**Kick-off memo: camera-guided race car for the rental fleet**

Our customer rents self-driving model cars to schools and student racing teams. Hirers write the software, crash the cars and take them apart, and the firm must then turn them round quickly. It wants a kit for a 1:10 camera car with two driven rear wheels and servo steering. Volume is 1,500 a year. Parts and assembly should cost no more than €220 a car.

The firm already owns these items, and the car must take them:
- two-cell lithium packs, 7.4 V, 2.2 Ah, 76 × 34 × 18 mm
- Linux controllers on an 84 × 55 mm board, with USB
- USB camera modules, 32 × 32 mm, holes on a 28 mm square

**Targets**
- Length up to 320 mm. Width up to 230 mm at any steering angle. Height up to 270 mm at any camera setting.
- Mass up to 1.1 kg with battery.
- 3 m/s on the level, reached within 1.5 s.
- Half an hour per charge at an average of 25 W.
- Follows a bend of 0.5 m centreline radius. Steers from lock to lock in 0.2 s.
- Climbs ramps of 1 in 7 with a sharp foot and a crest rounded to 1.5 m radius. Both front wheels stay loaded over 1 mm steps between track mats.
- Survives a head-on run into a wall at 3 m/s.
- The centre of the camera's picture can be set to meet the track anywhere from 0.2 to 1.1 m ahead of the camera.
- Measures forward travel at each driven wheel to 0.2 mm.
- Motors are off within 0.2 s if the hirer's program hangs.
- With hand tools, a wheel is changed in 2 minutes and a drive motor in 20.

Use is indoors, at 10 to 35 °C. Boards and plugs must stay within reach during lessons. Processes and suppliers are open.

# The design

**1. Loads from the track and the hirers**

I size for the full 1.1 kg.
- Launch: 1.1 kg × 2 m/s² plus about 0.3 N of rolling drag is 2.5 N. At a 32 mm tyre radius that is 40 mN m per rear wheel.
- Knocks: ten times a wheel's static load, 27 N, in any direction at the tyre.
- Wall: ½ × 1.1 × 3² = 5 J.
- Handling: a hand pressing with 50 N on the rear deck.

**2. Two motors, no differential**

With a 155 mm track on the 0.5 m bend, the outer rear wheel turns 577/423 = 1.37 times as fast as the inner, so a solid axle would scrub. One motor with a differential would work, but it adds a gear set that hirers can't see wearing. Two 380-size motors, 27.5 × 38 mm, lie end to end in a pod 100 mm wide, and software sets each wheel's speed.

**3. One open gear stage for drive and measurement**

- An 11 mN m motor driving the wheel directly falls short of 40 mN m. An 18-tooth brass pinion on a 68-tooth acetal gear gives 42 mN m rated before losses, and 140 mN m at the driver's 10 A limit.
- At 3 m/s the motor turns at about 3,400 rpm, against 15,000 unloaded.
- A 30-tooth gear on the same wheel gear turns a 1,024-line encoder: 201 mm / (1,024 × 68/30) = 0.09 mm per line.
- Motor slots of ±0.4 mm set the mesh. The encoder centres in a round hole and needs no setting.

**4. Rear axles that come apart**

- Each 5 mm steel half axle runs in two 5 × 10 × 4 bearings, 12 mm between centres, in a replaceable nylon insert. An upward knock puts 27 × 40/12 = 90 N on the outboard bearing; a side knock puts 27 × 32/11 = 79 MPa in the flatted axle beside it.
- An aluminium hub carries gear and rim on a 12 mm hexagon. One M4 nut holds the wheel.

**5. A steering servo that stands on end**

- Laid on its side with its output central, a standard servo's ear would reach 37 mm from the centreline, into the suspension tower at 29.5 mm. So it stands upright in a nylon frame, with its horn hanging down to the tie rods.
- Turning the tyres at rest takes 2.7 N × 13.5 mm = 36 mN m per wheel. With the knuckle levers at full lock, that asks about 0.1 N m of a servo rated 0.3 and peaking at 0.6.
- A 25 mm horn needs 25° each way to turn the inner wheel 35° and the outer 29°.

**6. Two millimetres of front springing**

- Four rigid wheels would lift one off at a 1 mm step. Each kingpin therefore slides in its lower pivot ball, with 1.3 mm of bump and 0.7 mm of droop against a 1.35 N/mm spring.
- A side knock puts 55 N on the lower ball. Over 7.2 mm that is 150 MPa in the 3 mm stainless kingpin.
- The arms are unfilled PA6, so their eyes stretch over the pivot balls.

**7. A flat plate behind a foam nose**

- The base is 2.5 mm phenolic laminate, about 90 g. The same plate in aluminium weighs about 180 g and could short the boards.
- It rides 6 mm up, and its nose ends 28 mm ahead of the front axle. With the springs fully down it clears a 10° ramp; 1 in 7 is 8.1°.
- The foam bumper leads the servo, the foremost hard part, by 24 mm. The wall behind it is 68 mm wide, so at an assumed 0.4 MPa it absorbs 68 × 10 × 0.4 × 24 N mm, or about 6.5 J, against the 5 J of the full 1.1 kg. A lead of 16 mm would take only 4.3 J: a 0.95 kg car at 3 m/s, with nothing in hand. If the foam's full 100 mm resists, the peak force is about 400 N, or some 43 g; I size the parts behind it for that.

**8. A mast that springs back**

- In that crash a 40 g camera pulls 17 N, 183 mm above the mast foot. In a 5 × 3 mm tube that is 290 MPa. 6061 aluminium would stay bent; carbon fibre should not. Two set screws hold the tube, so it is cheap to replace.
- A friction hinge tilts the camera from 10° to 50° down, between stops.

**9. Battery, boards and leads**

- The pack lies across the plate between two end holders, under two straps sunk in the underside.
- The controller stands on posts, with a carrier board and display above it. The motor driver sits on the rear bracket, where a 50 N hand puts 50 × 68/4/21 = 40 MPa in the 1.5 mm sheet; it yields at about 190. There is no cover, so the plugs stay open to hand.
- The main fuse is 15 A. A resettable fuse on each motor opens at stall. A watchdog puts the motor bridges to sleep 0.1 s after the program stops.
- Camera and servo leads wind round the mast. Motor leads rise ahead of the pod and run over the battery. The control lead curls under the driver.

**Making at 1,500 a year**

- Moulded in PA6-GF30: pod sides, braces, axle inserts, bulkhead, towers, servo frame, battery holders, and knuckles over their steel stub axles. Draft and straight pulls shape them; pin slides form the cross holes.
- Moulded in PA6: arms, rims, mast head, camera bar. In acetal: wheel and encoder gears, ball cups. In ABS: camera shells.
- Turned: axles, kingpins, spacers, hubs, mast foot. The pinion is turned and hobbed.
- Laser cut: horn and rear bracket, the bracket with one bend. No press tool is needed.
- Plate routed, bumper die cut, tyres compression moulded, tyre foam sawn from tube, springs coiled. Driver and carrier boards etched in FR4 and assembled.
- Bought: motors, encoders, servo, bearings, ball studs, pivot balls, turnbuckles, mast tube, display, connectors, screws.

**Assembly and service**

1. Build each pod side on the bench: insert, bearings, axle, hub, encoder, motor, wheel gear. A 12.6 mm keyhole passes the 12 mm pinion.
2. Screw the sides to the plate; add braces, battery holders, bulkhead and bumper.
3. Add lower arms, towers, upper arms, knuckles and kingpins.
4. Fit the servo in its frame, then snap on the tie rods.
5. Fit mast foot, mast, controller, carrier and display, then bracket and driver.
6. Fit camera, battery, leads and wheels; set toe and tilt.

To change a motor, free its leads and the encoder's, then take off the wheel and the pod side (four screws), because the other motor blocks the way inward.

**Check against the brief**

- Length: met, 296 mm. Width: met, about 205 mm at full lock. Height: met, 237 mm at 10° of tilt.
- Mass: estimated at 950 g; to be weighed.
- 3 m/s in 1.5 s: about 1.4 s at rated torque and 950 g, spinning parts included, with peak torque in hand; to be tested.
- Half an hour at 25 W: met, 16.3 Wh / 25 W = 0.65 h with a fresh pack.
- 0.5 m bend: met, 0.35 m at worst.
- Lock to lock: 50° at 375°/s is 0.13 s; to be timed under load.
- Ramps: met. Climbing takes 1.5 N plus 0.3 N of drag, or 29 mN m per wheel against 42 rated. The crest rises 3.3 mm between the axles; the plate's middle stays about 5.3 mm up with the front springs down.
- 1 mm steps: met. The two front wheels share the step, 0.5 mm each, within 0.7 mm of droop.
- Wall at 3 m/s: to be tested at the full 1.1 kg, and this holds up release. The sum gives 68 × 10 × 0.4 × 24 N mm, or about 6.5 J, against 5 J, but the foam's strength is assumed and so long a strip may fold before it crushes.
- Camera aim: met, 0.17 to 1.24 m.
- Wheel travel: 0.09 mm per line, but 0.2 mm isn't shown. The encoder mesh's 0.15 mm of backlash is 0.24 mm at the tyre. Either drag proves to hold the gear on one flank under braking, or it needs a sprung half. The wheel gear's hexagon is also 0.05 mm wider than the hub's at its tightest, which lets the tyre shift by nearly 0.5 mm between drive and braking; it needs a fit without play.
- Motors off: 0.1 s by design; to be tested.
- Wheel and motor changes: to be timed.
- The firm's packs, controllers and camera modules: met for the packs, with 0.4 mm of play at each end, and the cameras, in a case 33 mm wide inside, with holes on 28 mm. The controller's 84 × 55 mm fits, but its hole and header places are assumed: compare them with the firm's board before release.
- Boards and plugs within reach: met for the plugs, the driver and the display. The carrier covers most of the controller, and the display most of the carrier; their edges and sockets stay open. Question for the buyer: is it enough that two screws free the display and four more the carrier?
- 10 to 35 °C: to be tested, as the motor fuses hold the rated 3 A only up to 70 °C.
- €220: not costed; to be priced before release. Arms that fit either side, laser-cut sheet and catalogue parts serve it. The 22 moulds are the risk: at an assumed €3,000 each over three years they add about €15 a car.

One weak spot I don't accept: the gears are open to grit and hair. Each side needs a moulded guard over its gears, in clear plastic so that wear still shows; its fit in the 3.5 mm between pinion and tyre has to be worked out, and so has a back to it, as the wheel gear stands out 10 mm behind the pod side and 7 mm above it; it may slow a motor change, and two more moulds bring the €15 a car to €16.

Other weak spots, still open:
- The bumper is 100 mm wide, so an offset hit lands on a front wheel. The buyer has to say whether the car must survive that.
- A crash can slip the camera tilt or a motor's mesh setting; both need checking on return.
- At the 3 mm thread relief of the half axle, only the nut's clamp keeps bending off. Without it a side knock puts 27 × 32/2.65 = 330 MPa there, and the rim's nylon web creeps under the nut. The clamp that remains must be worked out, or the web given a metal bush.
- There is no stop button, only the main switch and a stop pin; whether lessons need one is to be asked too.

Open points, not yet in the model that follows:
- Keeping hair out of the gears: holds up release.
- Reach to the two covered boards: holds up release until the buyer has answered.
- Wheel travel to 0.2 mm: holds up release until the play between tyre and encoder is dealt with.

design.py (build123d, millimetres) builds the pieces and their assembly, and ends with product, the parts list, where each made piece names the folder of its shop programs. Its other words: bodies: what moves as one, the first standing still; joins: how the copies of a body hold; joints: a tree, each at 0 in the pose drawn; stops: copies that meet at the end of a range; loops: pins that close a linkage; couples: gears, screws, belts and cables; rolls: how it runs on the floor; springs: their two ends; cables: drawn only; order: each copy with the way it comes from, and how far; show: about six seconds of the product at work; along: threaded on before the wire is fixed; yearly: how many are made in a year; spec: the ratings, loads, sizes and flows of such a product; drives: what moves each axis. Part 1 of 3:

FILE: design.py
"""Smart car competition kit: a 1:10 camera car with two driven rear wheels and servo steering.

x points to the car's right, y forward, z up; the origin lies on the floor under the rear axle.
"""

from math import acos, asin, atan2, cos, degrees, hypot, pi, radians, sin, sqrt, tan

from build123d import *


# ---------------------------------------------------------------- main sizes
SIDES = (-1, 1)  # left, right
WHEELBASE, TRACK = 200, 155
TYRE_R, TYRE_W = 32, 27
AXLE_Z = TYRE_R
WHEEL_X = TRACK / 2
CLEARANCE, PLATE_T = 6, 2.5
DECK = CLEARANCE + PLATE_T
DRAFT, SEAT_DRAFT, WALL = 1, 0.6, 2  # of the mouldings
M2_FREE, M25_FREE, M3_FREE = 2.4, 2.8, 3.4
PILOT, PILOT_MOUTH, SMALL_PILOT = 2.3, 2.4, 1.7  # for thread-forming screws of 3 and 2.2
SINK_D = 6.8  # countersink for ISO 10642 M3
LEAD_IN = 0.3

# ---------------------------------------------------------------- wheels
FLANGE_R, BEAD_R, BARREL_R, FLANGE_T = 26, 24.5, 23, 1.2
TREAD_T, SHOULDER_R = 2.2, 3.5
FOAM_W, FOAM_BORE = 18, 47.6  # stretched onto the rim
GROOVE_W, GROOVE_DEPTH = 0.8, 0.5
SWEEPS, SWEEP_ARC, SWEEP_TILT, SWEEP_Z = 12, 96, 6, 3.9  # long slanted grooves, on each half of the tread
NOTCHES, NOTCH_Z = 32, 8  # shoulder blocks
SPOKES, SPOKE_W, SPOKE_T = 5, 6, 4
HEX, HEX_DEPTH, RIM_WEB = 12, 5, 3  # the usual 12 mm wheel hexagon
BEARING_ID, BEARING_OD, BEARING_W = 5, 10, 4  # MR105ZZ
BEARING_SEAT = BEARING_OD - 0.06
SPACER_L, SPACER_D, SPACER_BORE = 8, 6.6, 5.1
BEARING_SPAN = 2 * BEARING_W + SPACER_L
INNER_SEAT = BEARING_W + 0.2  # the inboard bearing stops on the spacer, so that the nut can't preload the pair
JOURNAL_D, SHOULDER_D, WHEEL_THREAD, WHEEL_PITCH = 4.99, 7, 4, 0.7
RUN_OUT_D, RUN_OUT_W = 3, 1.5  # the thread's relief
FRONT_HUB_X = 70

# ---------------------------------------------------------------- rear drive
MODULE, PRESSURE_ANGLE, THINNING = 0.6, 20, 0.075  # two thinned teeth give 0.15 of backlash
GEAR_TEETH, PINION_TEETH, ENCODER_TEETH = 68, 18, 30
GEAR_X, GEAR_W, GEAR_WEB = 57.5, 5, 2
PINION_W, PINION_BORE = 6, 2.28
ENCODER_GEAR_X, ENCODER_GEAR_W = 58, 4
MOTOR_Z, ENCODER_Z = 25, 50
MOTOR_Y = sqrt((MODULE * (GEAR_TEETH + PINION_TEETH) / 2) ** 2 - (MOTOR_Z - AXLE_Z) ** 2)
ENCODER_Y = sqrt((MODULE * (GEAR_TEETH + ENCODER_TEETH) / 2) ** 2 - (ENCODER_Z - AXLE_Z) ** 2)
MOTOR_D, MOTOR_L, MOTOR_BOSS, MOTOR_SHAFT, MOTOR_REACH, MOTOR_HOLES = 27.5, 38, 10, 2.3, 13, 17  # 380 can motor
ENCODER_D, ENCODER_L, ENCODER_BOSS, ENCODER_SHAFT, ENCODER_FLAT, ENCODER_HOLES = 16.5, 18, 7, 3, 1, 12
MOTOR_SCREWS, ENCODER_SCREWS = ([(0, k * span / 2) for k in SIDES] for span in (MOTOR_HOLES, ENCODER_HOLES))
MESH_SET = 0.4  # a motor slides this far each way in slots, to set the backlash
ENCODER_PILOT = ENCODER_BOSS + 0.1  # centres the encoder, whose backlash needs no setting
PTC_W, PTC_H, PTC_T, PTC_WIRE, PTC_PITCH, TAG_R, TAG_L = 10.4, 13, 3, 0.8, 5.1, 9, 3.5  # a resettable fuse on each motor's tag
PTC_AHEAD, PTC_TOP = 4.2 + PTC_W / 2, TAG_R + 0.25 + PTC_WIRE / 2
KEYHOLE_D, KEYHOLE_AHEAD = 12.6, 4  # a motor goes in and out with its pinion on
POD_X, POD_T, POD_WEB = 50, 6.5, 2.5
POD_REAR, POD_FRONT, POD_TOP, EAR_R = -11, 46, 46, 10
POD_MID, MOUNT_X = POD_X - POD_T / 2, POD_X - POD_WEB
POD_FEET, FOOT_TOP, BLOCK, BRACE_Z = (-7, 42.2), 18, 5.6, 40
INSERT_D, INSERT_DROP, INSERT_FLANGE, INSERT_SCREW = 13, 2.5, 1.5, 12.5  # the insert carries both bearings of a half axle
INSERT_X = POD_X + INSERT_FLANGE
HUB_FLANGE_D, HUB_FLANGE_T = 28, 1.5
HUB_SEAT = GEAR_X - GEAR_WEB / 2 - INSERT_X  # from the hub's nose to the gear's web
HUB_L = WHEEL_X - TYRE_W / 2 + HEX_DEPTH - INSERT_X
AXLE_FLAT, FLAT_START = 2.1, BEARING_SPAN - 0.5  # the flat that drives the hub, from the axis and from the head
AXLE_HEAD, AXLE_JOURNAL, AXLE_L = 2, BEARING_SPAN + HUB_L - 0.5, 43
BRACE_W, BRACE_LOW, BRACE_T, POST_X, POST_W, SILL_H, FRAME_T = 103, 32, 6, 19.5, 6, 6, 2.5
BRACE_SEAT, FRONT_BRACE_T = 3, 4

# ---------------------------------------------------------------- rear bracket and driver
SHEET, BEND_R = 1.5, 1.5
BRACKET_Z, BRACKET_W, BRACKET_FRONT = 47.5, 56, 60
BRACKET_REAR = POD_REAR - BRACE_T
BRACKET_EAR_W, BRACKET_EAR_Y, BRACKET_SCREW = 76, 45, (33, 51)
APRON_W, APRON_LOW, APRON_SLOT, APRON_SLOT_Z, RELIEF = 70, 34, (17.5, 30), 39, 1.5
STAR_Y, VENT_W = 1, 2
VENTS = [((0, 5.5), (0, 10.5)), ((0, -5.5), (0, -10.5))] + [
    ((s * a, b), (s * c, d)) for s in SIDES for a, b, c, d in ((5.5, 0, 10.5, 0), (12.5, -5.5, 24, -5.5), (10.5, 5.5, 24, 1.5))]
PCB_T, BOARD_R, PCB_HOLE, DISPLAY_HOLE = 1.6, 3, 3.2, 2.2
DRIVER_SIZE, DRIVER_Y, DRIVER_LIFT = (57, 45), 37.5, 7
DRIVER_HOLES = [(x, y) for x in (-24, 24) for y in (-18, 18)]
DRIVER_Z = BRACKET_Z + SHEET + DRIVER_LIFT
TERMINAL_PITCH, TERMINAL_Y, SIGNAL_AT = 13, 17.5, (0, -17.5)  # on the driver
TERMINAL_MOUTH, TERMINAL_BACK, TERMINAL_H, WIRE_UP = 5, 4, 11.4, 3.5  # from a terminal block's pins

# ---------------------------------------------------------------- front end
KINGPIN_X, KINGPIN_D, KINGPIN_FREE = 64, 3, 3.2
CASTER = 3  # with a shim at each end of the tower; moving one gives 4 degrees more or less
COLLAR_D, KINGPIN_HEAD_D, KINGPIN_HEAD_T = 4, 6, 1.2  # the collar guides the spring and ends its travel
SET_D, SET_L = 2.5, 3  # set screws of the kingpins and the mast
KNUCKLE_H, KNUCKLE_D, KNUCKLE_BOSS, KNUCKLE_NOSE, KNUCKLE_FLOOR, STUB_ROOT = 14, 8, 10.5, 5, 1.5, 4.5
STEER_ARM, ARM_T = (-6, -20), 4  # the ball, from the right kingpin
STUB_SHOULDER = FRONT_HUB_X - KINGPIN_X
STUB_JOURNAL, STUB_TIP = STUB_SHOULDER + BEARING_SPAN - 0.8, 28.5
PIVOT_D, PIVOT_L, PIVOT_BORE, PIVOT_COLLAR = 5.8, 6, 3.05, 5.4  # a pivot ball in the eye of each arm
EYE_D, EYE_PLAY, EYE_MOUTH = 9, 0.06, 5.6
DROOP, BUMP = 0.7, 1.3  # a front wheel's travel from where the car's weight sets it
UPPER_PIVOT, LOWER_PIVOT = (KNUCKLE_H + PIVOT_L) / 2, -(KNUCKLE_H + PIVOT_L) / 2 - DROOP  # along the kingpin, from the axle
(UPPER_Y, UPPER_Z), (LOWER_Y, LOWER_Z) = ((WHEELBASE - h * sin(radians(CASTER)), AXLE_Z + h * cos(radians(CASTER))) for h in (UPPER_PIVOT, LOWER_PIVOT))
# 1.35 N/mm: 0.8 N with the wheel hanging, the 1.7 N of its share of the weight as drawn, 3.5 N at the stop
SPRING_L, SPRING_FREE, SPRING_D, SPRING_WIRE, SPRING_COILS = 6.3, 7.6, 5.4, 0.5, 4
SPRING_SEAT, CLIP_SEAT = LOWER_PIVOT - PIVOT_L / 2 - SPRING_L, UPPER_PIVOT + PIVOT_L / 2  # along the kingpin
CLIP_GROOVE, CLIP_T = 2.3, 0.6  # DIN 6799 2.3
OUTER_LOCK, STOP_R, STOP_D, STOP_H, FIN_T, FIN_H = 30, 10.5, 4.5, 8.5, 3, 12  # the knuckle's fin meets a post on the lower arm
TOWER_X, TOWER_Y, TOWER_L, TOWER_W, TOWER_HOLES = 33, 217, 17, 7, 10
TOWER_H = UPPER_Z - LOWER_Z - ARM_T / 2
SPIGOT_D, SPIGOT_H, SPIGOT_PLAY, CRUSH_RIB = 5.5, 1.8, 0.2, 0.8  # bulkhead and tower register in the lower arm
BOLT_X, BOLT_D, HINGE_BORE, LUG_D, SHIM_T, LUG_L, FORK_PLAY = 40, 2.5, 2.6, 6, 1.5, 8, 0.2
LUG_FACES = [TOWER_Y + k * ((TOWER_L + FORK_PLAY) / 2 + SHIM_T) for k in SIDES]
BULKHEAD_W, BULKHEAD_SPAN, BULKHEAD_TOP = 76, (207, 232), 19
TOWER_SCREWS = [(s * TOWER_X, TOWER_Y + k * TOWER_HOLES / 2) for s in SIDES for k in (-1, 1)]
# The foam stands on ribs against the bulkhead's wall, and leads every hard part by 24: enough for 6.5 J at 0.4 MPa, where 1.1 kg at 3 m/s brings 5 J
BUMPER_Z, BUMPER_T, BUMPER_WALL, BUMPER_RIBS, RIB_L = 15, 10, 68, (-30, -10, 10, 30), 3
BUMPER_EDGE = [(50, BULKHEAD_SPAN[1], 2), (50, 256, 5), (26, 264, 50)]

# ---------------------------------------------------------------- steering
SERVO_W, SERVO_L, SERVO_BODY, SERVO_COVER, SERVO_EAR = 20, 40, 27, 10, 2.5  # standard servo
SERVO_Y, SERVO_Z, OUTPUT_UP = 212.5, 48, 10
GROMMET, GROMMET_Z = (4.4, 2, 3), -23  # the lead's outlet
LEAD_WAY = [(4.8, 2.3), (3.8, 6.6)]  # a channel through the frame, for the grommet and for the bent wires: width, depth
SERVO_HOLES = [(x, y) for x in (-5, 5) for y in (-24, 24)]
SPLINE_D, SPLINE_TEETH, SPLINE_TOP = 5.9, 25, 15.5
OUTPUT_Z = SERVO_Z + OUTPUT_UP
FRAME_W, FRAME_H, FRAME_DEPTH, FRAME_FOOT_X, FRAME_FOOT, WING_T = 25, 58, 17, 17, 8, 2.5
FRAME_Y = TOWER_Y + TOWER_HOLES / 2
DISC_D, DISC_T, DISC_HOLES, DISC_Y = 22, 2.5, 14, SERVO_Y - 17
HORN_D, HORN_T, HORN_R, HORN_BALL_X, HORN_TIP_R = 21, 2.5, 25, 4.5, 4
BALL_D, BALL_UP, HORN_STUD_L, KNUCKLE_STUD_L, STUD_FREE = 4.8, 5, 7.5, 9, 3.2
CUP_D, CUP_PLAY, CUP_MOUTH, CUP_SHANK, CUP_L, CUP_HOLE, ROD_L, ROD_THREAD = 6.8, 0.06, 4.65, 6, 16, 9, 35, 12  # the mouth stretches 3% over its ball
HORN_BALL = (HORN_BALL_X, DISC_Y - HORN_T - BALL_UP, OUTPUT_Z - HORN_R)
KNUCKLE_BALL = tuple(Vector(KINGPIN_X, WHEELBASE, AXLE_Z) + Vector(*STEER_ARM, ARM_T / 2 + BALL_UP).rotate(Axis.X, CASTER))
SERVO_SWING = 25  # full lock: the inner wheel turns 35 degrees and the outer 29

# ---------------------------------------------------------------- mast and camera
MAST_D, MAST_ID, MAST_L, MAST_BORE, MAST_Y = 5, 3, 200, 5.05, 159
FOOT_D, FOOT_T, FOOT_COLUMN, FOOT_H, FOOT_FLOOR, FOOT_HOLES, FOOT_SET = 22, 4, 10, 25, 1.5, 16, (10, 20)
MAST_TOP = DECK + FOOT_FLOOR + MAST_L
HINGE_Y, HINGE_Z, TILT, TILT_RANGE = MAST_Y + 8.5, 206.5, 20, (10, 50)
HEAD_W, HEAD_BACK, HEAD_FRONT, HEAD_SOCKET, HEAD_CAP, TONGUE_T, KNUCKLE_R = 9, 7.2, 4.2, 8.5, 2.5, 5, 3.8
HEAD_SCREW_UP = 1.5  # above the hinge
HEAD_SCREW_L = 6  # its tip clamps the mast while its head still stands clear
BAR_W, BAR_H, BAR_T, BAR_GAP, BAR_EAR, BAR_SLOT = 43, 9, 3, 4.4, 3, (11, 17.5)
CASE, CASE_R, CASE_WALL, CASE_BACK, CASE_FRONT, CASE_SEAT = 36, 3.5, 1.5, 5, 7, 2.7
CAMERA_PCB, CAMERA_PCB_T, CAMERA_HOLES, LENS_D = 32, 1.2, 28, 14  # M12 lens module
CAMERA_PLUG, CAMERA_PLUG_Y = (10, 5), 11.5

# ---------------------------------------------------------------- controller stack and battery
STACK_Y, STACK_L, LOW_POST, HIGH_POST = 126, 55, 10, 11
CONTROLLER_W, CONTROLLER_Z, CONTROLLER_HOLE = 84, DECK + LOW_POST, (-38, 102.5)
CARRIER_SPAN, CARRIER_Z = (-21.5, 42), CONTROLLER_Z + PCB_T + HIGH_POST
CARRIER_TOP = CARRIER_Z + PCB_T
STACK_HOLES = [(-17.5, 102.5), (38, 102.5), (-9.5, 148), (38, 149.5)]
PITCH, SOCKET_H, STRIP_H = 2.54, 8.5, 2.5  # 0.1 inch headers
POLE_PITCH, XT30_SOCKET, XT30_PLUG = 5, 9.5, 7  # the screw terminals and the XT30 share their pitch
NETWORK_Y, USB_Y, USB_PLUG_Z = 128.5, 145, CONTROLLER_Z + PCB_T + 11.5
BUS_AT, SERVO_PLUG_AT, POWER_AT, STOP_AT = (16, 149), (-16.5, 150.5), (35.5, 109.5), (-9.4, 102.5)
DISPLAY_SIZE, DISPLAY_AT, DISPLAY_PINS, DISPLAY_POSTS = (56, 35), (9, 130.5), (-17, 130.5), [(34.5, 116), (34.5, 145)]
DISPLAY_Z = CARRIER_TOP + SOCKET_H + STRIP_H
FEED_AT, CONTROL_AT, ENCODER_SOCKETS = (16, 103.5), (2.5, 102), [(-10, 109.5), (2, 109.5)]  # sockets on the carrier
BATTERY_VOLTS, MOTOR_AMPS = 7.4, 4.8  # two lithium cells; the lasting current a motor that the boards bear, 1.6 times its rating
BATTERY, BATTERY_Y, STRAP_X, STRAP_W, STRAP_T = (76, 34, 18), 71, 24, 12, 1
HOLDER_H, HOLDER_PLAY, HOLDER_CHEEK, HOLDER_BOSS = 9, 0.4, 7, 6.4  # a holder cups each end of the pack
HOLDER_HOLES = [(HOLDER_PLAY + HOLDER_BOSS / 2 + 0.4, k * 12) for k in SIDES]  # from the pack's end

# ---------------------------------------------------------------- chassis plate, right half from the tail: x, y, corner radius
PLATE_EDGE = [(52, -15, 2), (52, 46, 8), (69, 60, 12), (69, 116, 50), (44, 176, 30), (42, 228, 5)]  # the nose clears a ramp of 14 degrees
PLATE_HOLES = [(s * x, y) for s in SIDES for x, y in ((54, 119), (57, 125.5), (54, 132))]  # spare mounting holes
PLATE_SCREWS = {
    "pod": [(s * POD_MID, y) for s in SIDES for y in POD_FEET],
    "holder": [(s * (BATTERY[0] / 2 + x), BATTERY_Y + y) for s in SIDES for x, y in HOLDER_HOLES],
    "tower": TOWER_SCREWS,
    "frame": [(s * FRAME_FOOT_X, FRAME_Y) for s in SIDES],
    "deck": [*STACK_HOLES, CONTROLLER_HOLE, *[(s * FOOT_HOLES / 2, MAST_Y) for s in SIDES]]}
STRAP_SLOTS = [(s * STRAP_X, BATTERY_Y + k * (BATTERY[1] / 2 + 1)) for s in SIDES for k in (-1, 1)]
STRAP_SLOT = (STRAP_W + 0.3, 3)

BASE = (Align.CENTER, Align.CENTER, Align.MIN)
CUT = Mode.SUBTRACT


# ================================================================ sketches and features that many pieces share
def outline(points, plane=Plane.XY, r=0):
    """A polygon through (u, v) or (u, v, corner radius)."""
    with BuildSketch(plane) as shape:
        Polygon(*[p[:2] for p in points], align=None)
        for p in points:
            if radius := (p[2] if len(p) > 2 else r):
                fillet(shape.vertices().sort_by_distance((*p[:2], 0))[0], radius)
    return shape.sketch


def section(*points):
    """The half section (r, z) of a round piece."""
    return outline(points, Plane.XZ)


def pad(width, height, r, at=(0, 0), z=0):
    """A rectangle with round corners."""
    with BuildSketch(Plane.XY.offset(z)) as shape:
        with Locations(at):
            RectangleRounded(width, height, r) if r else Rectangle(width, height)
    return shape.sketch


def discs(d, spots=((0, 0),), z=0):
    with BuildSketch(Plane.XY.offset(z)) as shape:
        with Locations(*spots):
            Circle(d / 2)
    return shape.sketch


def slots(width, *ends, z=0):
    """Slots, each between the centres of its two ends."""
    with BuildSketch(Plane.XY.offset(z)) as shape:
        for a, b in ends:
            SlotCenterPoint((Vector(a) + Vector(b)) / 2, b, width)
    return shape.sketch


def hexagon(flats, z=0):
    with BuildSketch(Plane.XY.offset(z)) as shape:
        RegularPolygon(flats / 2, 6, major_radius=False)
    return shape.sketch


def rise(sketch, height, lean=0, mode=Mode.ADD):
    """Extrudes a level sketch up or down; with a draft angle it narrows on the way."""
    way, prisms = (0, 0, 1 if height > 0 else -1), []
    for face in sketch.faces():
        with BuildPart(mode=Mode.PRIVATE) as prism:
            extrude(face, abs(height), dir=way)
            if lean:
                draft([f for f in prism.faces() if abs(f.normal_at().Z) < 0.5], Plane(face.center(), z_dir=way), lean)
        prisms.append(prism.part)
    add(prisms, mode=mode)


def bore(d, start, way, length, mode=CUT):
    """A cylinder along any line."""
    with Locations(Plane(start, z_dir=way)):
        Cylinder(d / 2, length, align=BASE, mode=mode)


def pilot(start, way, depth):
    """A blind hole for a thread-forming screw, with draft for its pin."""
    with Locations(Plane(start, z_dir=way)):
        Cone(PILOT_MOUTH / 2, PILOT_MOUTH / 2 - depth * tan(radians(SEAT_DRAFT)), depth, align=BASE, mode=CUT)


def cored_hole(d, spots, waist, *ends):
    """Holes that widen from a waist to each end, so that the core pins draw."""
    for end in ends:
        rise(discs(d, spots, waist), end - waist, -SEAT_DRAFT, CUT)


def polar(r, angle):
    return r * cos(radians(angle)), r * sin(radians(angle))


def both_sides(half):
    return [*half, *[(-p[0], *p[1:]) for p in reversed(half)]]


def involute_teeth(teeth, z):
    """A spur gear's outline, with a tooth on +x."""
    pitch = MODULE * teeth / 2
    base, tip, root = pitch * cos(radians(PRESSURE_ANGLE)), pitch + MODULE, pitch - 1.25 * MODULE
    involute = lambda r: tan(acos(base / r)) - acos(base / r)
    half = lambda r: degrees((pi * MODULE / 2 - THINNING) / (2 * pitch) + involute(pitch) - involute(max(r, base)))
    start = max(base, root - 0.05)
    flank = (start, (start + tip) / 2, tip)
    with BuildSketch() as tooth:
        with BuildLine():
            for hand in SIDES:
                ThreePointArc(*[polar(r, hand * half(r)) for r in flank])
            ThreePointArc(*[polar(tip, k * half(tip)) for k in (-1, 0, 1)])
            Polyline(*[polar(r, hand * half(start)) for r, hand in ((start, 1), (root - 0.3, 1), (root - 0.3, -1), (start, -1))])
        make_face()
    with BuildSketch(Plane.XY.offset(z)) as shape:
        Circle(root)
        with PolarLocations(0, teeth):
            add(tooth.sketch)
    return shape.sketch


def spline_teeth(d, z):
    """The 25-tooth servo spline."""
    return outline([polar(d / 2 - 0.25 * (k % 2), 180 * k / SPLINE_TEETH) for k in range(2 * SPLINE_TEETH)], Plane.XY.offset(z))


def flatted(d, flat, z):
    """A shaft's section, with a flat that far from its axis."""
    with BuildSketch(Plane.XY.offset(z)) as shape:
        Circle(d / 2)
        with Locations((flat + d / 2, 0)):
            Rectangle(d, d, mode=CUT)
    return shape.sketch


def pin_grid(columns, rows):
    return [((i - (columns - 1) / 2) * PITCH, (j - (rows - 1) / 2) * PITCH) for i in range(columns) for j in range(rows)]


# ================================================================ chassis
def make_chassis_plate():
    with BuildPart() as plate:
        rise(outline(both_sides(PLATE_EDGE)), PLATE_T)
        with Locations(Plane.XY.reverse()):
            with Locations(*[(x, -y) for spots in PLATE_SCREWS.values() for x, y in spots]):
                CounterSinkHole(M3_FREE / 2, SINK_D / 2, PLATE_T, 90)
        rise(discs(M3_FREE, PLATE_HOLES), PLATE_T, mode=CUT)
        for at in STRAP_SLOTS:
            rise(pad(*STRAP_SLOT, 1.2, at), PLATE_T, mode=CUT)
        for side in SIDES:  # the straps lie sunk in the underside
            rise(pad(STRAP_SLOT[0], BATTERY[1] + 2, 0, (side * STRAP_X, BATTERY_Y)), STRAP_T, mode=CUT)
    return plate.part


def make_bumper():
    with BuildPart() as bumper:
        rise(outline(both_sides(BUMPER_EDGE)), BUMPER_T)
    return bumper.part


def make_battery_holder():  # x outward from the pack's end
    end, side = HOLDER_PLAY, BATTERY[1] / 2 + HOLDER_PLAY
    half = [(-HOLDER_CHEEK, side, 0.5), (-HOLDER_CHEEK, side + WALL, 0.5), (end + WALL, side + WALL, 3), (end + WALL, -side - WALL, 3), (-HOLDER_CHEEK, -side - WALL, 0.5), (-HOLDER_CHEEK, -side, 0.5)]
    with BuildPart() as holder:
        rise(outline([*half, (end, -side, 1), (end, side, 1)]), HOLDER_H, DRAFT)
        rise(discs(HOLDER_BOSS, HOLDER_HOLES), HOLDER_H, DRAFT)
        cored_hole(PILOT - 0.1, HOLDER_HOLES, HOLDER_H, 0)
    return holder.part


# ================================================================ wheels; z is the axle, outward, from the tyre's middle
def make_tyre():
    edge, bead, crown = TYRE_W / 2, TYRE_W / 2 - FLANGE_T, TYRE_R - TREAD_T
    half = [(BEAD_R, bead - 2.2), (BEAD_R, bead), (FLANGE_R + 0.1, bead), (FLANGE_R + 0.7, edge), (TYRE_R, edge, SHOULDER_R)]
    lining = [(crown, edge - 2.2, 2), (FLANGE_R + 0.7, edge - 2.2)]
    other = lambda points: [(p[0], -p[1], *p[2:]) for p in reversed(points)]
    floor, over = TYRE_R - GROOVE_DEPTH, TYRE_R + 1
    groove = section((floor, -GROOVE_W / 2), (over, -GROOVE_W / 2), (over, GROOVE_W / 2), (floor, GROOVE_W / 2))
    notch = section((floor, NOTCH_Z), (over, NOTCH_Z), (over, edge + 1), (TYRE_R - 3, edge + 1), (TYRE_R - 3, edge - 0.5), (floor, edge - 3.2, 2))
    with BuildPart() as sweep_cutter:
        revolve(Rot(Z=-SWEEP_ARC / 2) * groove, Axis.Z, SWEEP_ARC)
    with BuildPart() as block_cutter:
        revolve(notch, Axis.Z, 2.2)
        revolve(Pos(Z=NOTCH_Z + GROOVE_W / 2) * groove, Axis.Z, 7.5)
    cutters = [Rot(Z=360 * k / SWEEPS) * Pos(Z=SWEEP_Z) * Rot(X=SWEEP_TILT) * sweep_cutter.part for k in range(SWEEPS)]
    cutters += [Rot(Z=360 * k / NOTCHES) * block_cutter.part for k in range(NOTCHES)]
    with BuildPart() as tyre:
        revolve(section(*half, *other(half), *other(lining), *lining), Axis.Z)
        revolve(groove, Axis.Z, mode=CUT)
        add(cutters + [c.mirror(Plane.XY) for c in cutters], mode=CUT)
    return tyre.part


def make_tyre_foam():
    with BuildPart() as foam:
        Cylinder(TYRE_R - TREAD_T, FOAM_W)
        Cylinder(FOAM_BORE / 2, FOAM_W, mode=CUT)
    return foam.part


def spoke_back(hub_r, at_hub, at_barrel):
    """The cone that the backs of the spokes lie on; the mould parts along it."""
    return (hub_r - 0.8, at_hub), (BARREL_R + 0.6, at_barrel)


FRONT_HUB_R, REAR_HUB_R = 7, 8.8
FRONT_SPOKES = spoke_back(FRONT_HUB_R, FRONT_HUB_X + BEARING_SPAN - WHEEL_X - SPOKE_T, 8.5)
REAR_SPOKES = spoke_back(REAR_HUB_R, -TYRE_W / 2 + HEX_DEPTH + RIM_WEB - SPOKE_T, 3)


def rim_with_spokes(back):
    """Adds the barrel, with its two bead flanges, and five dished spokes."""
    (hub_r, low), (out, high) = back
    edge, inner, waist = TYRE_W / 2, TYRE_W / 2 - FLANGE_T, BARREL_R - 0.3
    flange = [(BARREL_R + 0.15, edge), (FLANGE_R, edge), (FLANGE_R, inner + 0.1), (BEAD_R, inner)]
    dish = section((hub_r, low), (out, high), (out, high + SPOKE_T), (hub_r, low + SPOKE_T - 0.6))
    with BuildPart() as spoke:
        rise(pad(2 * FLANGE_R, SPOKE_W, 0, (FLANGE_R, 0), low - 1), high - low + SPOKE_T + 3, 2 * DRAFT)
        revolve(Rot(Z=-90) * dish, Axis.Z, 180, mode=Mode.INTERSECT)
    revolve(section(*flange, *[(r, -z) for r, z in reversed(flange)], (waist, high - (out - waist) * (high - low) / (out - hub_r))), Axis.Z)
    with PolarLocations(0, SPOKES, -30):
        add(spoke.part)


def make_front_rim():
    hub_r, waist = FRONT_HUB_R, FRONT_SPOKES[0][1] - 0.3
    low, seat = FRONT_HUB_X - WHEEL_X, BEARING_SEAT / 2
    high = low + BEARING_SPAN
    with BuildPart() as rim:
        revolve(section((seat + 0.3, low), (hub_r - 0.3, low), (hub_r, waist), (hub_r - 0.1, high), (seat + 0.3, high), (seat, high - 0.3),
                        (seat, high - BEARING_W), (seat - 0.7, high - BEARING_W), (seat - 0.6, low + INNER_SEAT), (seat, low + INNER_SEAT), (seat, low + 0.3)), Axis.Z)
        rim_with_spokes(FRONT_SPOKES)
    return rim.part


def make_rear_rim():
    hub_r, low, web = REAR_HUB_R, -TYRE_W / 2, HEX_DEPTH - TYRE_W / 2
    with BuildPart() as rim:
        revolve(section((0, low), (hub_r - 0.15, low), (hub_r, REAR_SPOKES[0][1] - 0.3), (hub_r - 0.1, web + RIM_WEB), (0, web + RIM_WEB)), Axis.Z)
        rise(hexagon(HEX + 0.2, low), HEX_DEPTH, SEAT_DRAFT, CUT)
        rise(discs(WHEEL_THREAD + 0.2, z=web), RIM_WEB, mode=CUT)
        rim_with_spokes(REAR_SPOKES)
    return rim.part


SPACER_PROFILE = [(SPACER_D / 2 - 0.1, SPACER_L), (SPACER_D / 2, SPACER_L - 0.1), (SPACER_D / 2, 0)]


def make_bearing_spacer():
    with BuildPart() as spacer:
        revolve(section((SPACER_BORE / 2, 0), (SPACER_BORE / 2, SPACER_L), *SPACER_PROFILE), Axis.Z)
    return spacer.part


def axle_profile(root, shoulder, journal, tip):
    """From the threaded tip to the root: M4, the bearing journal, the shoulder."""
    thread, seat, head = WHEEL_THREAD / 2, JOURNAL_D / 2, SHOULDER_D / 2
    return [(thread - 0.5, tip), (thread, tip - 0.5), (thread, journal), (seat - 0.3, journal), (seat, journal - 0.3), (seat, shoulder),
            (head - 0.2, shoulder), (head, shoulder - 0.2), (head, root)]


def thread_relief(journal):
    revolve(section((RUN_OUT_D / 2, journal), (WHEEL_THREAD, journal), (WHEEL_THREAD, journal + RUN_OUT_W), (RUN_OUT_D / 2, journal + RUN_OUT_W)), Axis.Z, mode=CUT)


STUB_PIN_HOLE = KINGPIN_D + 0.04
HALF_AXLE_PROFILE = axle_profile(-AXLE_HEAD, 0, AXLE_JOURNAL, AXLE_L)
STUB_AXLE_PROFILE = axle_profile(-STUB_ROOT, STUB_SHOULDER, STUB_JOURNAL, STUB_TIP)


def make_half_axle():
    with BuildPart() as axle:
        revolve(section((0, -AXLE_HEAD), (0, AXLE_L), *HALF_AXLE_PROFILE), Axis.Z)
        thread_relief(AXLE_JOURNAL)
        rise(pad(2, SHOULDER_D, 0, (AXLE_FLAT + 1, 0), FLAT_START), AXLE_JOURNAL - FLAT_START, mode=CUT)
    return axle.part


def make_stub_axle():
    with BuildPart() as axle:
        revolve(section((0, -STUB_ROOT), (0, STUB_TIP), *STUB_AXLE_PROFILE), Axis.Z)
        thread_relief(STUB_JOURNAL)
        bore(STUB_PIN_HOLE, (0, -5, 0), (0, 1, 0), 10)
        rise(discs(SET_D), -STUB_ROOT, mode=CUT)
    return axle.part


# ================================================================ rear drive
HUB_BLANK_D, HUB_BORE, HUB_FLAT = 14.2, BEARING_ID + 0.02, AXLE_FLAT + 0.03
HUB_PROFILE = [(HEX / 2 - 0.3, HUB_L), (HUB_BLANK_D / 2, HUB_L - 1), (HUB_BLANK_D / 2, HUB_SEAT), (HUB_FLANGE_D / 2, HUB_SEAT), (HUB_FLANGE_D / 2, HUB_SEAT - HUB_FLANGE_T)]
HUB_NOSE = [(SHOULDER_D / 2 - 0.2, 0), (SHOULDER_D / 2, 0.2), (SHOULDER_D / 2, HUB_SEAT - HUB_FLANGE_T), (HUB_FLANGE_D / 2, HUB_SEAT - HUB_FLANGE_T)]


def make_drive_hub():
    with BuildPart() as hub:
        revolve(section((0, 0), (0, HUB_L), *HUB_PROFILE, *reversed(HUB_NOSE[:-1])), Axis.Z)
        with BuildSketch(Plane.XY.offset(HUB_SEAT)):
            Circle(HUB_FLANGE_D / 2)
            RegularPolygon(HEX / 2, 6, major_radius=False, mode=CUT)
        extrude(amount=HUB_L, mode=CUT)
        rise(flatted(HUB_BORE, HUB_FLAT, 0), HUB_L, mode=CUT)
        Cone(HUB_BORE / 2 + LEAD_IN, 0, HUB_BORE / 2 + LEAD_IN, align=BASE, mode=CUT)
    return hub.part


GEAR_RIM_R, GEAR_HUB_D, ENCODER_GEAR_RIM = 17.2, 17.6, 13
ENCODER_HUB_D, ENCODER_HUB_END, GRUB_D, GRUB_L, GRUB_Z = 10.2, 6, 2, 4, -3.3  # a set screw bears on the shaft's flat
GEAR_HUB_TOP = WHEEL_X - TYRE_W / 2 - GEAR_X - 0.4  # the rim seats on the hub, and only keeps the gear on


def make_wheel_gear():
    with BuildPart() as gear:
        rise(involute_teeth(GEAR_TEETH, -GEAR_W / 2), GEAR_W)
        for face in SIDES:
            rise(discs(2 * GEAR_RIM_R, z=face * GEAR_W / 2), -face * (GEAR_W - GEAR_WEB) / 2, 10, CUT)
        rise(discs(GEAR_HUB_D, z=GEAR_WEB / 2), GEAR_HUB_TOP - GEAR_WEB / 2, DRAFT)
        rise(hexagon(HEX + 0.2, -GEAR_WEB / 2), GEAR_HUB_TOP + GEAR_WEB / 2, SEAT_DRAFT, CUT)
    return gear.part


def make_pinion():
    with BuildPart() as pinion:
        rise(involute_teeth(PINION_TEETH, -PINION_W / 2), PINION_W)
        Cylinder(PINION_BORE / 2, PINION_W, mode=CUT)
    return pinion.part


def make_encoder_gear(tapped=True):
    with BuildPart() as gear:
        rise(involute_teeth(ENCODER_TEETH, -ENCODER_GEAR_W / 2), ENCODER_GEAR_W)
        for face in SIDES:
            rise(discs(ENCODER_GEAR_RIM, z=face * ENCODER_GEAR_W / 2), -face * (ENCODER_GEAR_W - GEAR_WEB) / 2, 10, CUT)
        rise(discs(7, z=GEAR_WEB / 2), (ENCODER_GEAR_W - GEAR_WEB) / 2, DRAFT)
        rise(discs(ENCODER_HUB_D, z=-GEAR_WEB / 2), GEAR_WEB / 2 - ENCODER_HUB_END, DRAFT)
        rise(flatted(ENCODER_SHAFT + 0.1, ENCODER_FLAT + 0.05, -ENCODER_HUB_END), ENCODER_HUB_END + ENCODER_GEAR_W / 2, mode=CUT)
        if tapped:
            bore(GRUB_D, (0, 0, GRUB_Z), (1, 0, 0), ENCODER_HUB_D / 2)
    return gear.part


def insert_key(d, z):
    return slots(d, ((0, 0), (0, -INSERT_DROP)), z=z)


def make_axle_insert():  # z = 0 is the flange's seat on the pod
    seat, low = BEARING_SEAT / 2, INSERT_FLANGE - BEARING_SPAN
    with BuildPart() as insert:
        rise(insert_key(INSERT_D + 3, 0), INSERT_FLANGE, DRAFT)
        rise(slots(6, ((0, -5), (0, -INSERT_SCREW))), INSERT_FLANGE, DRAFT)
        rise(insert_key(INSERT_D, 0), -POD_T, SEAT_DRAFT)
        rise(discs(INSERT_D - 0.2, z=-POD_T), low + POD_T, SEAT_DRAFT)
        revolve(section((0, low), (seat + 0.3, low), (seat, low + 0.3), (seat, low + INNER_SEAT), (seat - 0.6, low + INNER_SEAT), (seat - 0.7, INSERT_FLANGE - BEARING_W),
                        (seat, INSERT_FLANGE - BEARING_W), (seat, INSERT_FLANGE - 0.3), (seat + 0.3, INSERT_FLANGE), (0, INSERT_FLANGE)), Axis.Z, mode=CUT)
        rise(discs(M2_FREE, [(0, -INSERT_SCREW)]), INSERT_FLANGE, mode=CUT)
    return insert.part


# Screw holes across the pod side's pull: start, way in, depth
POD_PILOTS = [((y, DECK, -POD_T / 2), (0, 1, 0), FOOT_TOP - DECK + 0.3) for y in POD_FEET] + [
    ((POD_REAR, BRACE_Z, -POD_T / 2), (1, 0, 0), 7.2), ((POD_FRONT, BRACE_Z, -POD_T / 2), (-1, 0, 0), 8.3)]


def make_right_pod_side():  # x forward, y up, z = 0 the outer face
    rear, front, low, high = POD_REAR + WALL, POD_FRONT - WALL, DECK + WALL, POD_TOP - WALL
    rear_foot, front_foot, gap = POD_FEET[0] + BLOCK / 2, POD_FEET[1] - BLOCK / 2, ENCODER_D / 2 + 0.5
    with BuildSketch(Plane.XY.offset(-POD_T)) as pocket:
        Polygon((rear_foot, low), (front_foot, low), (front_foot, FOOT_TOP), (front, FOOT_TOP), (front, BRACE_Z - BLOCK / 2), (POD_FRONT - 8, BRACE_Z - BLOCK / 2),
                (POD_FRONT - 8, high), (ENCODER_Y + gap, high), (ENCODER_Y + gap, POD_TOP + 1), (ENCODER_Y - gap, POD_TOP + 1), (ENCODER_Y - gap, high),
                (POD_REAR + 8.5, high), (POD_REAR + 8.5, AXLE_Z - 7), (rear, AXLE_Z - 7), (rear, FOOT_TOP), (rear_foot, FOOT_TOP), align=None)
        with Locations((0, AXLE_Z - INSERT_DROP / 2)):
            SlotCenterToCenter(INSERT_DROP, INSERT_D + 2 * WALL, rotation=90, mode=CUT)
        with Locations((0, AXLE_Z - INSERT_SCREW + 2)):
            SlotCenterToCenter(4, 4.8, rotation=90, mode=CUT)
        fillet(pocket.vertices(), 0.4)
    with BuildPart() as side:
        rise(pad(POD_FRONT - POD_REAR, POD_TOP - DECK, 1, ((POD_FRONT + POD_REAR) / 2, (POD_TOP + DECK) / 2)), -POD_T, SEAT_DRAFT)
        rise(pocket.sketch, POD_T - POD_WEB, DRAFT, CUT)
        rise(slots(2 * EAR_R, ((ENCODER_Y, ENCODER_Z), (ENCODER_Y, ENCODER_Z - EAR_R))), -POD_WEB, DRAFT)
        rise(Pos(Y=AXLE_Z) * insert_key(INSERT_D + 0.12, 0), -POD_T, SEAT_DRAFT, CUT)
        rise(discs(SMALL_PILOT, [(0, AXLE_Z - INSERT_SCREW)]), -POD_T, mode=CUT)
        for width, up in ((MOTOR_BOSS + 0.2, 0), *[(M25_FREE, up) for _, up in MOTOR_SCREWS]):
            rise(slots(width, ((MOTOR_Y - MESH_SET, MOTOR_Z + up), (MOTOR_Y + MESH_SET, MOTOR_Z + up))), -POD_WEB, mode=CUT)
        rise(discs(ENCODER_PILOT, [(ENCODER_Y, ENCODER_Z)]), -POD_WEB, mode=CUT)
        rise(discs(ENCODER_PILOT + 2 * LEAD_IN, [(ENCODER_Y, ENCODER_Z)], -POD_WEB), LEAD_IN, 45, CUT)
        rise(discs(M2_FREE, [(ENCODER_Y, ENCODER_Z + up) for _, up in ENCODER_SCREWS]), -POD_WEB, mode=CUT)
        rise(discs(KEYHOLE_D, [(MOTOR_Y + KEYHOLE_AHEAD, MOTOR_Z)]), -POD_WEB, mode=CUT)
        for hole in POD_PILOTS:
            pilot(*hole)
    return side.part


def make_left_pod_side():
    with BuildPart() as side:
        add(make_right_pod_side())
        mirror(about=Plane.YZ, mode=Mode.REPLACE)
    return side.part


def brace_frame():
    """Adds the sill and two posts that stand between the pod sides."""
    sill, top, out, inner = POD_X - POD_T - 0.2, DECK + SILL_H, POST_X + POST_W / 2, POST_X - POST_W / 2
    rise(outline(both_sides([(inner, top, 1), (inner, POD_TOP - 2), (out, POD_TOP - 2), (out, top, 1), (sill, top), (sill, DECK)])), -FRAME_T, DRAFT)


def brace_bar(width, depth, bosses):
    """Adds the top bar: a tray that opens outward, between solid ends."""
    middle = (POD_TOP + BRACE_LOW) / 2
    rise(pad(width, POD_TOP - BRACE_LOW, 2.5, (0, middle)), depth, DRAFT)
    with BuildSketch(Plane.XY.offset(depth)) as tray:
        with Locations((0, middle)):
            RectangleRounded(2 * POD_MID - 9, POD_TOP - BRACE_LOW - 2 * WALL, 1)
        with Locations(*[(s * bosses[0], middle) for s in SIDES]):
            Rectangle(bosses[1], POD_TOP, mode=CUT)
    rise(tray.sketch, WALL - depth, DRAFT, CUT)
    rise(discs(M3_FREE, [(s * POD_MID, BRACE_Z) for s in SIDES]), depth, mode=CUT)
    rise(discs(6.2, [(s * POD_MID, BRACE_Z) for s in SIDES], depth), BRACE_SEAT - depth, DRAFT, CUT)


def make_rear_brace():  # y up, z rearward from the pod
    with BuildPart() as brace:
        brace_bar(BRACE_W, BRACE_T, (POST_X, 4.4))
        brace_frame()
        rise(discs(SMALL_PILOT, [(s * POST_X, APRON_SLOT_Z) for s in SIDES], BRACE_T), -BRACE_T - FRAME_T, mode=CUT)
    return brace.part


BRACKET_PILOTS = [((s * BRACKET_SCREW[0], BRACKET_Z, BRACKET_SCREW[1] - POD_FRONT), (0, -1, 0), 9.6) for s in SIDES]


def make_front_brace():  # y up, z forward from the pod
    with BuildPart() as brace:
        brace_bar(BRACE_W, FRONT_BRACE_T, (POST_X, WALL))
        brace_frame()
        for (x, top, out), way, depth in BRACKET_PILOTS:
            rise(pad(6, depth - 0.3, 0.5, (x, top - (depth - 0.3) / 2)), out + 3, SEAT_DRAFT)
            pilot((x, top, out), way, depth)
    return brace.part


def bracket_top(rear):
    """The bracket's deck, from its front edge back to y = rear."""
    half, ear = BRACKET_W / 2, BRACKET_EAR_W / 2
    with BuildSketch() as deck:
        add(outline(both_sides([(half, rear), (half, BRACKET_EAR_Y, 2), (ear, BRACKET_EAR_Y, 3), (ear, BRACKET_FRONT, 3)])))
        add(slots(VENT_W, *[((a, b + STAR_Y), (c, d + STAR_Y)) for (a, b), (c, d) in VENTS]), mode=CUT)
        add(discs(4, [(0, STAR_Y)]), mode=CUT)
        add(discs(M3_FREE, [(x, DRIVER_Y + y) for x, y in DRIVER_HOLES] + [(s * BRACKET_SCREW[0], BRACKET_SCREW[1]) for s in SIDES]), mode=CUT)
    return deck.sketch


def bracket_apron():
    """The slotted rear flange, seen from behind; its ears stand up beside the bend."""
    half, out, root, top = BRACKET_W / 2, APRON_W / 2, BRACKET_Z - BEND_R, BRACKET_Z + SHEET
    with BuildSketch() as apron:
        add(outline(both_sides([(half, root), (half, root - 0.5), (half + RELIEF, root - 0.5), (half + RELIEF, top), (out, top, 1), (out, APRON_LOW, 3)])))
        add(slots(2.5, *[((s * APRON_SLOT[0], APRON_SLOT_Z), (s * APRON_SLOT[1], APRON_SLOT_Z)) for s in SIDES]), mode=CUT)
    return apron.sketch


def make_rear_bracket():  # z = 0 is the deck's underside
    tangent = BRACKET_REAR + BEND_R
    with BuildPart() as bracket:
        rise(bracket_top(tangent), SHEET)
        revolve(outline([(-BRACKET_W / 2, 0), (BRACKET_W / 2, 0), (BRACKET_W / 2, SHEET), (-BRACKET_W / 2, SHEET)], Plane.XZ.offset(-tangent)), Axis((0, tangent, -BEND_R), (1, 0, 0)), 90)
        extrude(Plane((0, BRACKET_REAR, -BRACKET_Z), (1, 0, 0), (0, -1, 0)) * bracket_apron(), SHEET, dir=(0, -1, 0))
    return bracket.part


# ================================================================ front end; arms and knuckles are drawn for the right, and turned over for the left
def spigots(spots, z, way):
    """Adds registers, with a lead-in, that go into the lower arm; two tapered crush ribs on each take up the play."""
    reach = (SPIGOT_D + SPIGOT_PLAY - CRUSH_RIB) / 2
    rise(slots(CRUSH_RIB, *[((x - reach, y), (x + reach, y)) for x, y in spots], z=z), way * (SPIGOT_H - 2 * LEAD_IN), 3 * DRAFT)
    rise(discs(SPIGOT_D, spots, z), way * (SPIGOT_H - LEAD_IN), SEAT_DRAFT)
    rise(discs(SPIGOT_D - 2 * (SPIGOT_H - LEAD_IN) * tan(radians(SEAT_DRAFT)), spots, z + way * (SPIGOT_H - LEAD_IN)), way * LEAD_IN, 30)


ARM_SEAT = LOWER_Z - ARM_T / 2 - DECK


def make_bulkhead():
    (rear, front), high = BULKHEAD_SPAN, BULKHEAD_TOP - DECK
    length, middle, holes = front - rear, (rear + front) / 2, PLATE_SCREWS["tower"] + PLATE_SCREWS["frame"]
    with BuildPart() as bulkhead:
        rise(pad(BULKHEAD_W, length, 3, (0, middle)), high, DRAFT)
        rise(pad(BUMPER_WALL, 2.4, 0, (0, front - 1.2)), BUMPER_Z + BUMPER_T - DECK, DRAFT)
        for x in BUMPER_RIBS:
            rise(pad(1.5, RIB_L + 1, 0, (x, front + (RIB_L - 1) / 2)), BUMPER_Z - DECK, DRAFT)
        rise(pad(BULKHEAD_W - 2 * WALL, length - 2 * WALL, 1, (0, middle)), high - WALL, DRAFT, CUT)
        rise(discs(7.2, holes, high - WALL), WALL - high, SEAT_DRAFT)
        rise(discs(7.2, PLATE_SCREWS["tower"], high), ARM_SEAT - high, DRAFT)
        spigots(PLATE_SCREWS["tower"], ARM_SEAT, 1)
        rise(pad(1.5, length - WALL, 0, (0, middle), high - WALL), WALL - high, SEAT_DRAFT)
        cored_hole(M3_FREE - 0.2, holes, ARM_SEAT + SPIGOT_H, 0)
    return bulkhead.part


def pivot_socket():
    """Cuts an arm's eye: a pivot ball snaps in from either face."""
    socket, mouth = (PIVOT_D + EYE_PLAY) / 2, EYE_MOUTH / 2
    lip = sqrt(socket ** 2 - mouth ** 2)
    Sphere(socket, mode=CUT)
    for face in SIDES:
        revolve(section((0, face * lip), (mouth, face * lip), (mouth + 0.45, face * ARM_T / 2), (0, face * ARM_T / 2)), Axis.Z, mode=CUT)


LOWER_HOLES = [(x - KINGPIN_X, y - LOWER_Y) for x, y in TOWER_SCREWS if x > 0]
STOP_LEAN = (STOP_H - ARM_T / 2) * tan(radians(CASTER))  # the kingpin leans back at the height where fin and post meet
STOP_POST = Vector(polar(STOP_R, 90 + OUTER_LOCK + degrees(asin((FIN_T + STOP_D - 0.3) / 2 / STOP_R)))) - Vector(0, STOP_LEAN)


def make_lower_arm():  # the origin is the pivot ball's centre
    with BuildSketch() as plan:
        Polygon((0, 0), *reversed(LOWER_HOLES), align=None)
        offset(amount=EYE_D / 2)
    window = outline([(-12, 6), (-26, 16.6), (-26, 10.8)], r=0.9)
    round_hole, (x, y) = LOWER_HOLES
    registers = lambda grow, z: discs(SPIGOT_D + grow, [round_hole], z) + slots(SPIGOT_D + grow, ((x, y - 0.15), (x, y + 0.15)), z=z)
    with BuildPart() as arm:
        for face in SIDES:
            rise(plan.sketch, face * ARM_T / 2, 2 * DRAFT)
            rise(discs(STOP_D, [STOP_POST]), face * STOP_H, DRAFT)
            rise(Pos(Z=face * ARM_T / 2) * window, -face * ARM_T / 2, 2 * DRAFT, CUT)
        cored_hole(STOP_D - 3, [STOP_POST], 0, -STOP_H, STOP_H)
        rise(registers(SPIGOT_PLAY, -ARM_T / 2), ARM_T, mode=CUT)
        pivot_socket()
    return arm.part


TOWER_PILOTS = [(0, k * TOWER_HOLES / 2) for k in SIDES]


def make_arm_tower():  # the origin is on the screws' line, level with the bolt
    reach, end = BOLT_X - TOWER_X, TOWER_L / 2
    bolt_hole = [(0, end), (HINGE_BORE / 2 + LEAD_IN, end), (HINGE_BORE / 2 + 0.05, end - LEAD_IN)]
    with BuildPart() as tower:
        rise(pad(TOWER_W, TOWER_L, 1.5), -TOWER_H, SEAT_DRAFT)
        spigots(TOWER_PILOTS, -TOWER_H, -1)
        for _, y in TOWER_PILOTS:
            loft([pad(reach - 2.5, 2.4, 0, (reach / 2 + 1.25, y)), pad(0.5, 2, 0, (2.75, y), 2 - TOWER_H)])
        rise(pad(reach - 2.5, TOWER_L - 3, 0, (reach / 2 + 1.25, 0)), -WALL, DRAFT)
        bore(LUG_D, (reach, -end, 0), (0, 1, 0), TOWER_L, Mode.ADD)
        revolve(outline([(reach + r, y) for r, y in (*bolt_hole, (HINGE_BORE / 2, 0), *[(r, -y) for r, y in reversed(bolt_hole)])]), Axis((reach, 0, 0), (0, 1, 0)), mode=CUT)
        rise(pad(3.4, 4, 1), -TOWER_H, SEAT_DRAFT, CUT)
        cored_hole(PILOT - 0.1, TOWER_PILOTS, -TOWER_H / 2, 0, -TOWER_H - SPIGOT_H)
    return tower.part


# The upper arm's two lugs: outer end, way in, length
UPPER_LUGS = [((BOLT_X - KINGPIN_X, y + k * LUG_L - UPPER_Y, 0), (0, -k, 0), LUG_L) for k, y in zip(SIDES, LUG_FACES)]

def make_upper_arm():  # the origin is the pivot ball's centre
    pin = BOLT_X - KINGPIN_X
    rear, front = (y + k * LUG_L / 2 - UPPER_Y for k, y in zip(SIDES, LUG_FACES))
    plan = outline([(pin, rear - 2.7), (0, -2.8), (0, 2.8), (-9.5, 3.4, 2), (pin + 6.2, front + 2, 4), (pin, front + 2), (pin, front - 2), (pin + 3.4, front - 2, 0.5), (-14, 4.3, 1), (pin, rear + 2.7)])
    lug = [(0, 0), (LUG_D / 2, 0), (LUG_D / 2, LUG_L - LEAD_IN), (LUG_D / 2 - LEAD_IN, LUG_L), (0, LUG_L)]
    hole = [(0, 0), (HINGE_BORE / 2 + LEAD_IN, 0), (HINGE_BORE / 2, LEAD_IN), (HINGE_BORE / 2, LUG_L), (0, LUG_L)]
    with BuildPart() as arm:
        for face in SIDES:
            rise(plan, face * ARM_T / 2, 2 * DRAFT)
            rise(discs(EYE_D), face * ARM_T / 2, 2 * DRAFT)
        for start, way, _ in UPPER_LUGS:
            for half, mode in ((lug, Mode.ADD), (hole, CUT)):
                revolve(outline([(pin - r, start[1] + way[1] * y) for r, y in half]), Axis(start, way), mode=mode)
        pivot_socket()
    return arm.part


def make_knuckle():  # moulded over the stub axle; the origin is where kingpin and axle cross
    back = -STUB_ROOT - KNUCKLE_FLOOR
    boss = outline([(back, 0), (back, KNUCKLE_BOSS / 2, 1.8), (KNUCKLE_NOSE, KNUCKLE_BOSS / 2), (KNUCKLE_NOSE, 0)])
    with BuildPart() as knuckle:
        revolve(boss, Axis.X)
        for face in SIDES:
            rise(discs(KNUCKLE_D), face * KNUCKLE_H / 2, DRAFT)
            rise(slots(6.6, ((0, 0), STEER_ARM)), face * ARM_T / 2, 2 * DRAFT)
            rise(slots(FIN_T, ((0, 0), (0, STOP_R))), face * FIN_H / 2, DRAFT)
            rise(discs(KINGPIN_FREE + 2 * LEAD_IN, z=face * KNUCKLE_H / 2), -face * LEAD_IN, 45, CUT)
        bore(SHOULDER_D, (-STUB_ROOT, 0, 0), (1, 0, 0), STUB_ROOT + KNUCKLE_NOSE)
        bore(M25_FREE, (back, 0, 0), (1, 0, 0), KNUCKLE_FLOOR)  # the way to the set screw
        Cylinder(KINGPIN_FREE / 2, KNUCKLE_H, mode=CUT)
        rise(discs(STUD_FREE, [STEER_ARM], -ARM_T / 2), ARM_T, mode=CUT)
    return knuckle.part


KINGPIN_GROOVE = (CLIP_SEAT - SPRING_SEAT - 0.05, CLIP_SEAT - SPRING_SEAT + CLIP_T)
KINGPIN_TIP, COLLAR_H = KINGPIN_GROOVE[1] + 1.2, SPRING_L - BUMP
KINGPIN_PROFILE = [(KINGPIN_D / 2 - 0.3, KINGPIN_TIP), (KINGPIN_D / 2, KINGPIN_TIP - 0.3), (KINGPIN_D / 2, COLLAR_H), (COLLAR_D / 2, COLLAR_H), (COLLAR_D / 2, 0),
                   (KINGPIN_HEAD_D / 2, 0), (KINGPIN_HEAD_D / 2, -KINGPIN_HEAD_T)]


def make_kingpin():  # z = 0 is the spring's seat on the head
    with BuildPart() as pin:
        revolve(section((0, -KINGPIN_HEAD_T), (0, KINGPIN_TIP), *KINGPIN_PROFILE), Axis.Z)
        revolve(section(*[(r, z) for r, z in zip((CLIP_GROOVE / 2, KINGPIN_D, KINGPIN_D, CLIP_GROOVE / 2), sorted(2 * KINGPIN_GROOVE))]), Axis.Z, mode=CUT)
    return pin.part


def make_kingpin_spring():
    return make_tube(SPRING_D, SPRING_D - 2 * SPRING_WIRE, SPRING_L)


# ================================================================ steering
# Screw holes across the servo frame's pull: diameter, start, way in, depth
FRAME_PINS = [(PILOT, (s * FRAME_FOOT_X, -FRAME_H / 2, 0), (0, 1, 0), FRAME_FOOT) for s in SIDES] + [
    (M3_FREE, (s * TOWER_X, UPPER_Z + WING_T - SERVO_Z, 0), (0, -1, 0), WING_T) for s in SIDES]


def make_servo_frame():  # y up, z rearward, from the wing screws' line
    rear, front = FRAME_Y - SERVO_Y, FRAME_Y - SERVO_Y - FRAME_DEPTH
    wing_y = UPPER_Z + WING_T / 2 - SERVO_Z
    plan = outline([(0, front + 0.5), (FRAME_W / 2, front + 0.5), (TOWER_X + 3.8, -3.4, 3), (TOWER_X + 3.8, 3.4, 3), (FRAME_W / 2, rear - 0.5), (0, rear - 0.5)], Plane.XZ)
    with BuildPart() as wing:
        for depth in (rear, front):
            rise(pad(TOWER_X, WING_T, 0, (TOWER_X / 2 + FRAME_W / 2 - 1, wing_y)), depth, SEAT_DRAFT)
        extrude(plan, FRAME_H, both=True, mode=Mode.INTERSECT)
        for depth in SIDES:  # a rib stiffens each wing
            rise(outline([(FRAME_W / 2 - 1, wing_y), (TOWER_X - 5, wing_y), (FRAME_W / 2 - 1, wing_y + 4)]), depth, DRAFT)
        mirror(about=Plane.YZ)
    with BuildPart() as frame:
        for depth in (rear, front):
            rise(pad(FRAME_W, FRAME_H, 2.5), depth, SEAT_DRAFT)
        add(wing.part)
        for side in SIDES:
            for depth in (3.2, -3.2):
                rise(pad(9, FRAME_FOOT, 0, (side * (FRAME_FOOT_X - 1.3), (FRAME_FOOT - FRAME_H) / 2)), depth, SEAT_DRAFT)
        for depth in (rear, front):
            grow = 0.3 + 2 * abs(depth) * tan(radians(SEAT_DRAFT))
            rise(pad(SERVO_W + grow, SERVO_L + grow, 0.5, z=depth), -depth, SEAT_DRAFT, CUT)
            for width, high in LEAD_WAY:
                rise(pad(width, 2 * high, 0.4, (0, SERVO_L / 2)), depth, -SEAT_DRAFT, CUT)
        for end, x, width in ((-1, 0, 4), *[(end, k * 9.2, 2.4) for end in SIDES for k in SIDES]):  # the end blocks are cored out from the front
            rise(pad(width, 4.6, 0, (x, end * (SERVO_L + FRAME_H) / 4), front), FRAME_DEPTH - WALL, SEAT_DRAFT, CUT)
        cored_hole(PILOT - 0.1, SERVO_HOLES, 0, rear, front)
        for hole in FRAME_PINS:
            bore(*hole)
    return frame.part


HORN_STUDS = [(s * HORN_BALL_X, -HORN_R) for s in SIDES]
HORN_HOLES = [polar(DISC_HOLES / 2, 90 * k) for k in range(4)]


def horn_outline():
    """The horn as it is cut: a disc on a waisted arm."""
    tip = HORN_BALL_X + HORN_TIP_R
    with BuildSketch() as plan:
        Circle(HORN_D / 2)
        add(outline(both_sides([(HORN_D / 2 - 1.2, -3), (6.2, -14, 14), (tip, -HORN_R, 8), (tip - 0.3, -HORN_R - HORN_TIP_R, 2.8)])))
        Circle(3.1, mode=CUT)
        with Locations(*HORN_STUDS):
            Circle(STUD_FREE / 2, mode=CUT)
        with Locations(*HORN_HOLES):
            Circle(M25_FREE / 2, mode=CUT)
    return plan.sketch


def make_horn():
    with BuildPart() as horn:
        rise(horn_outline(), HORN_T)
    return horn.part
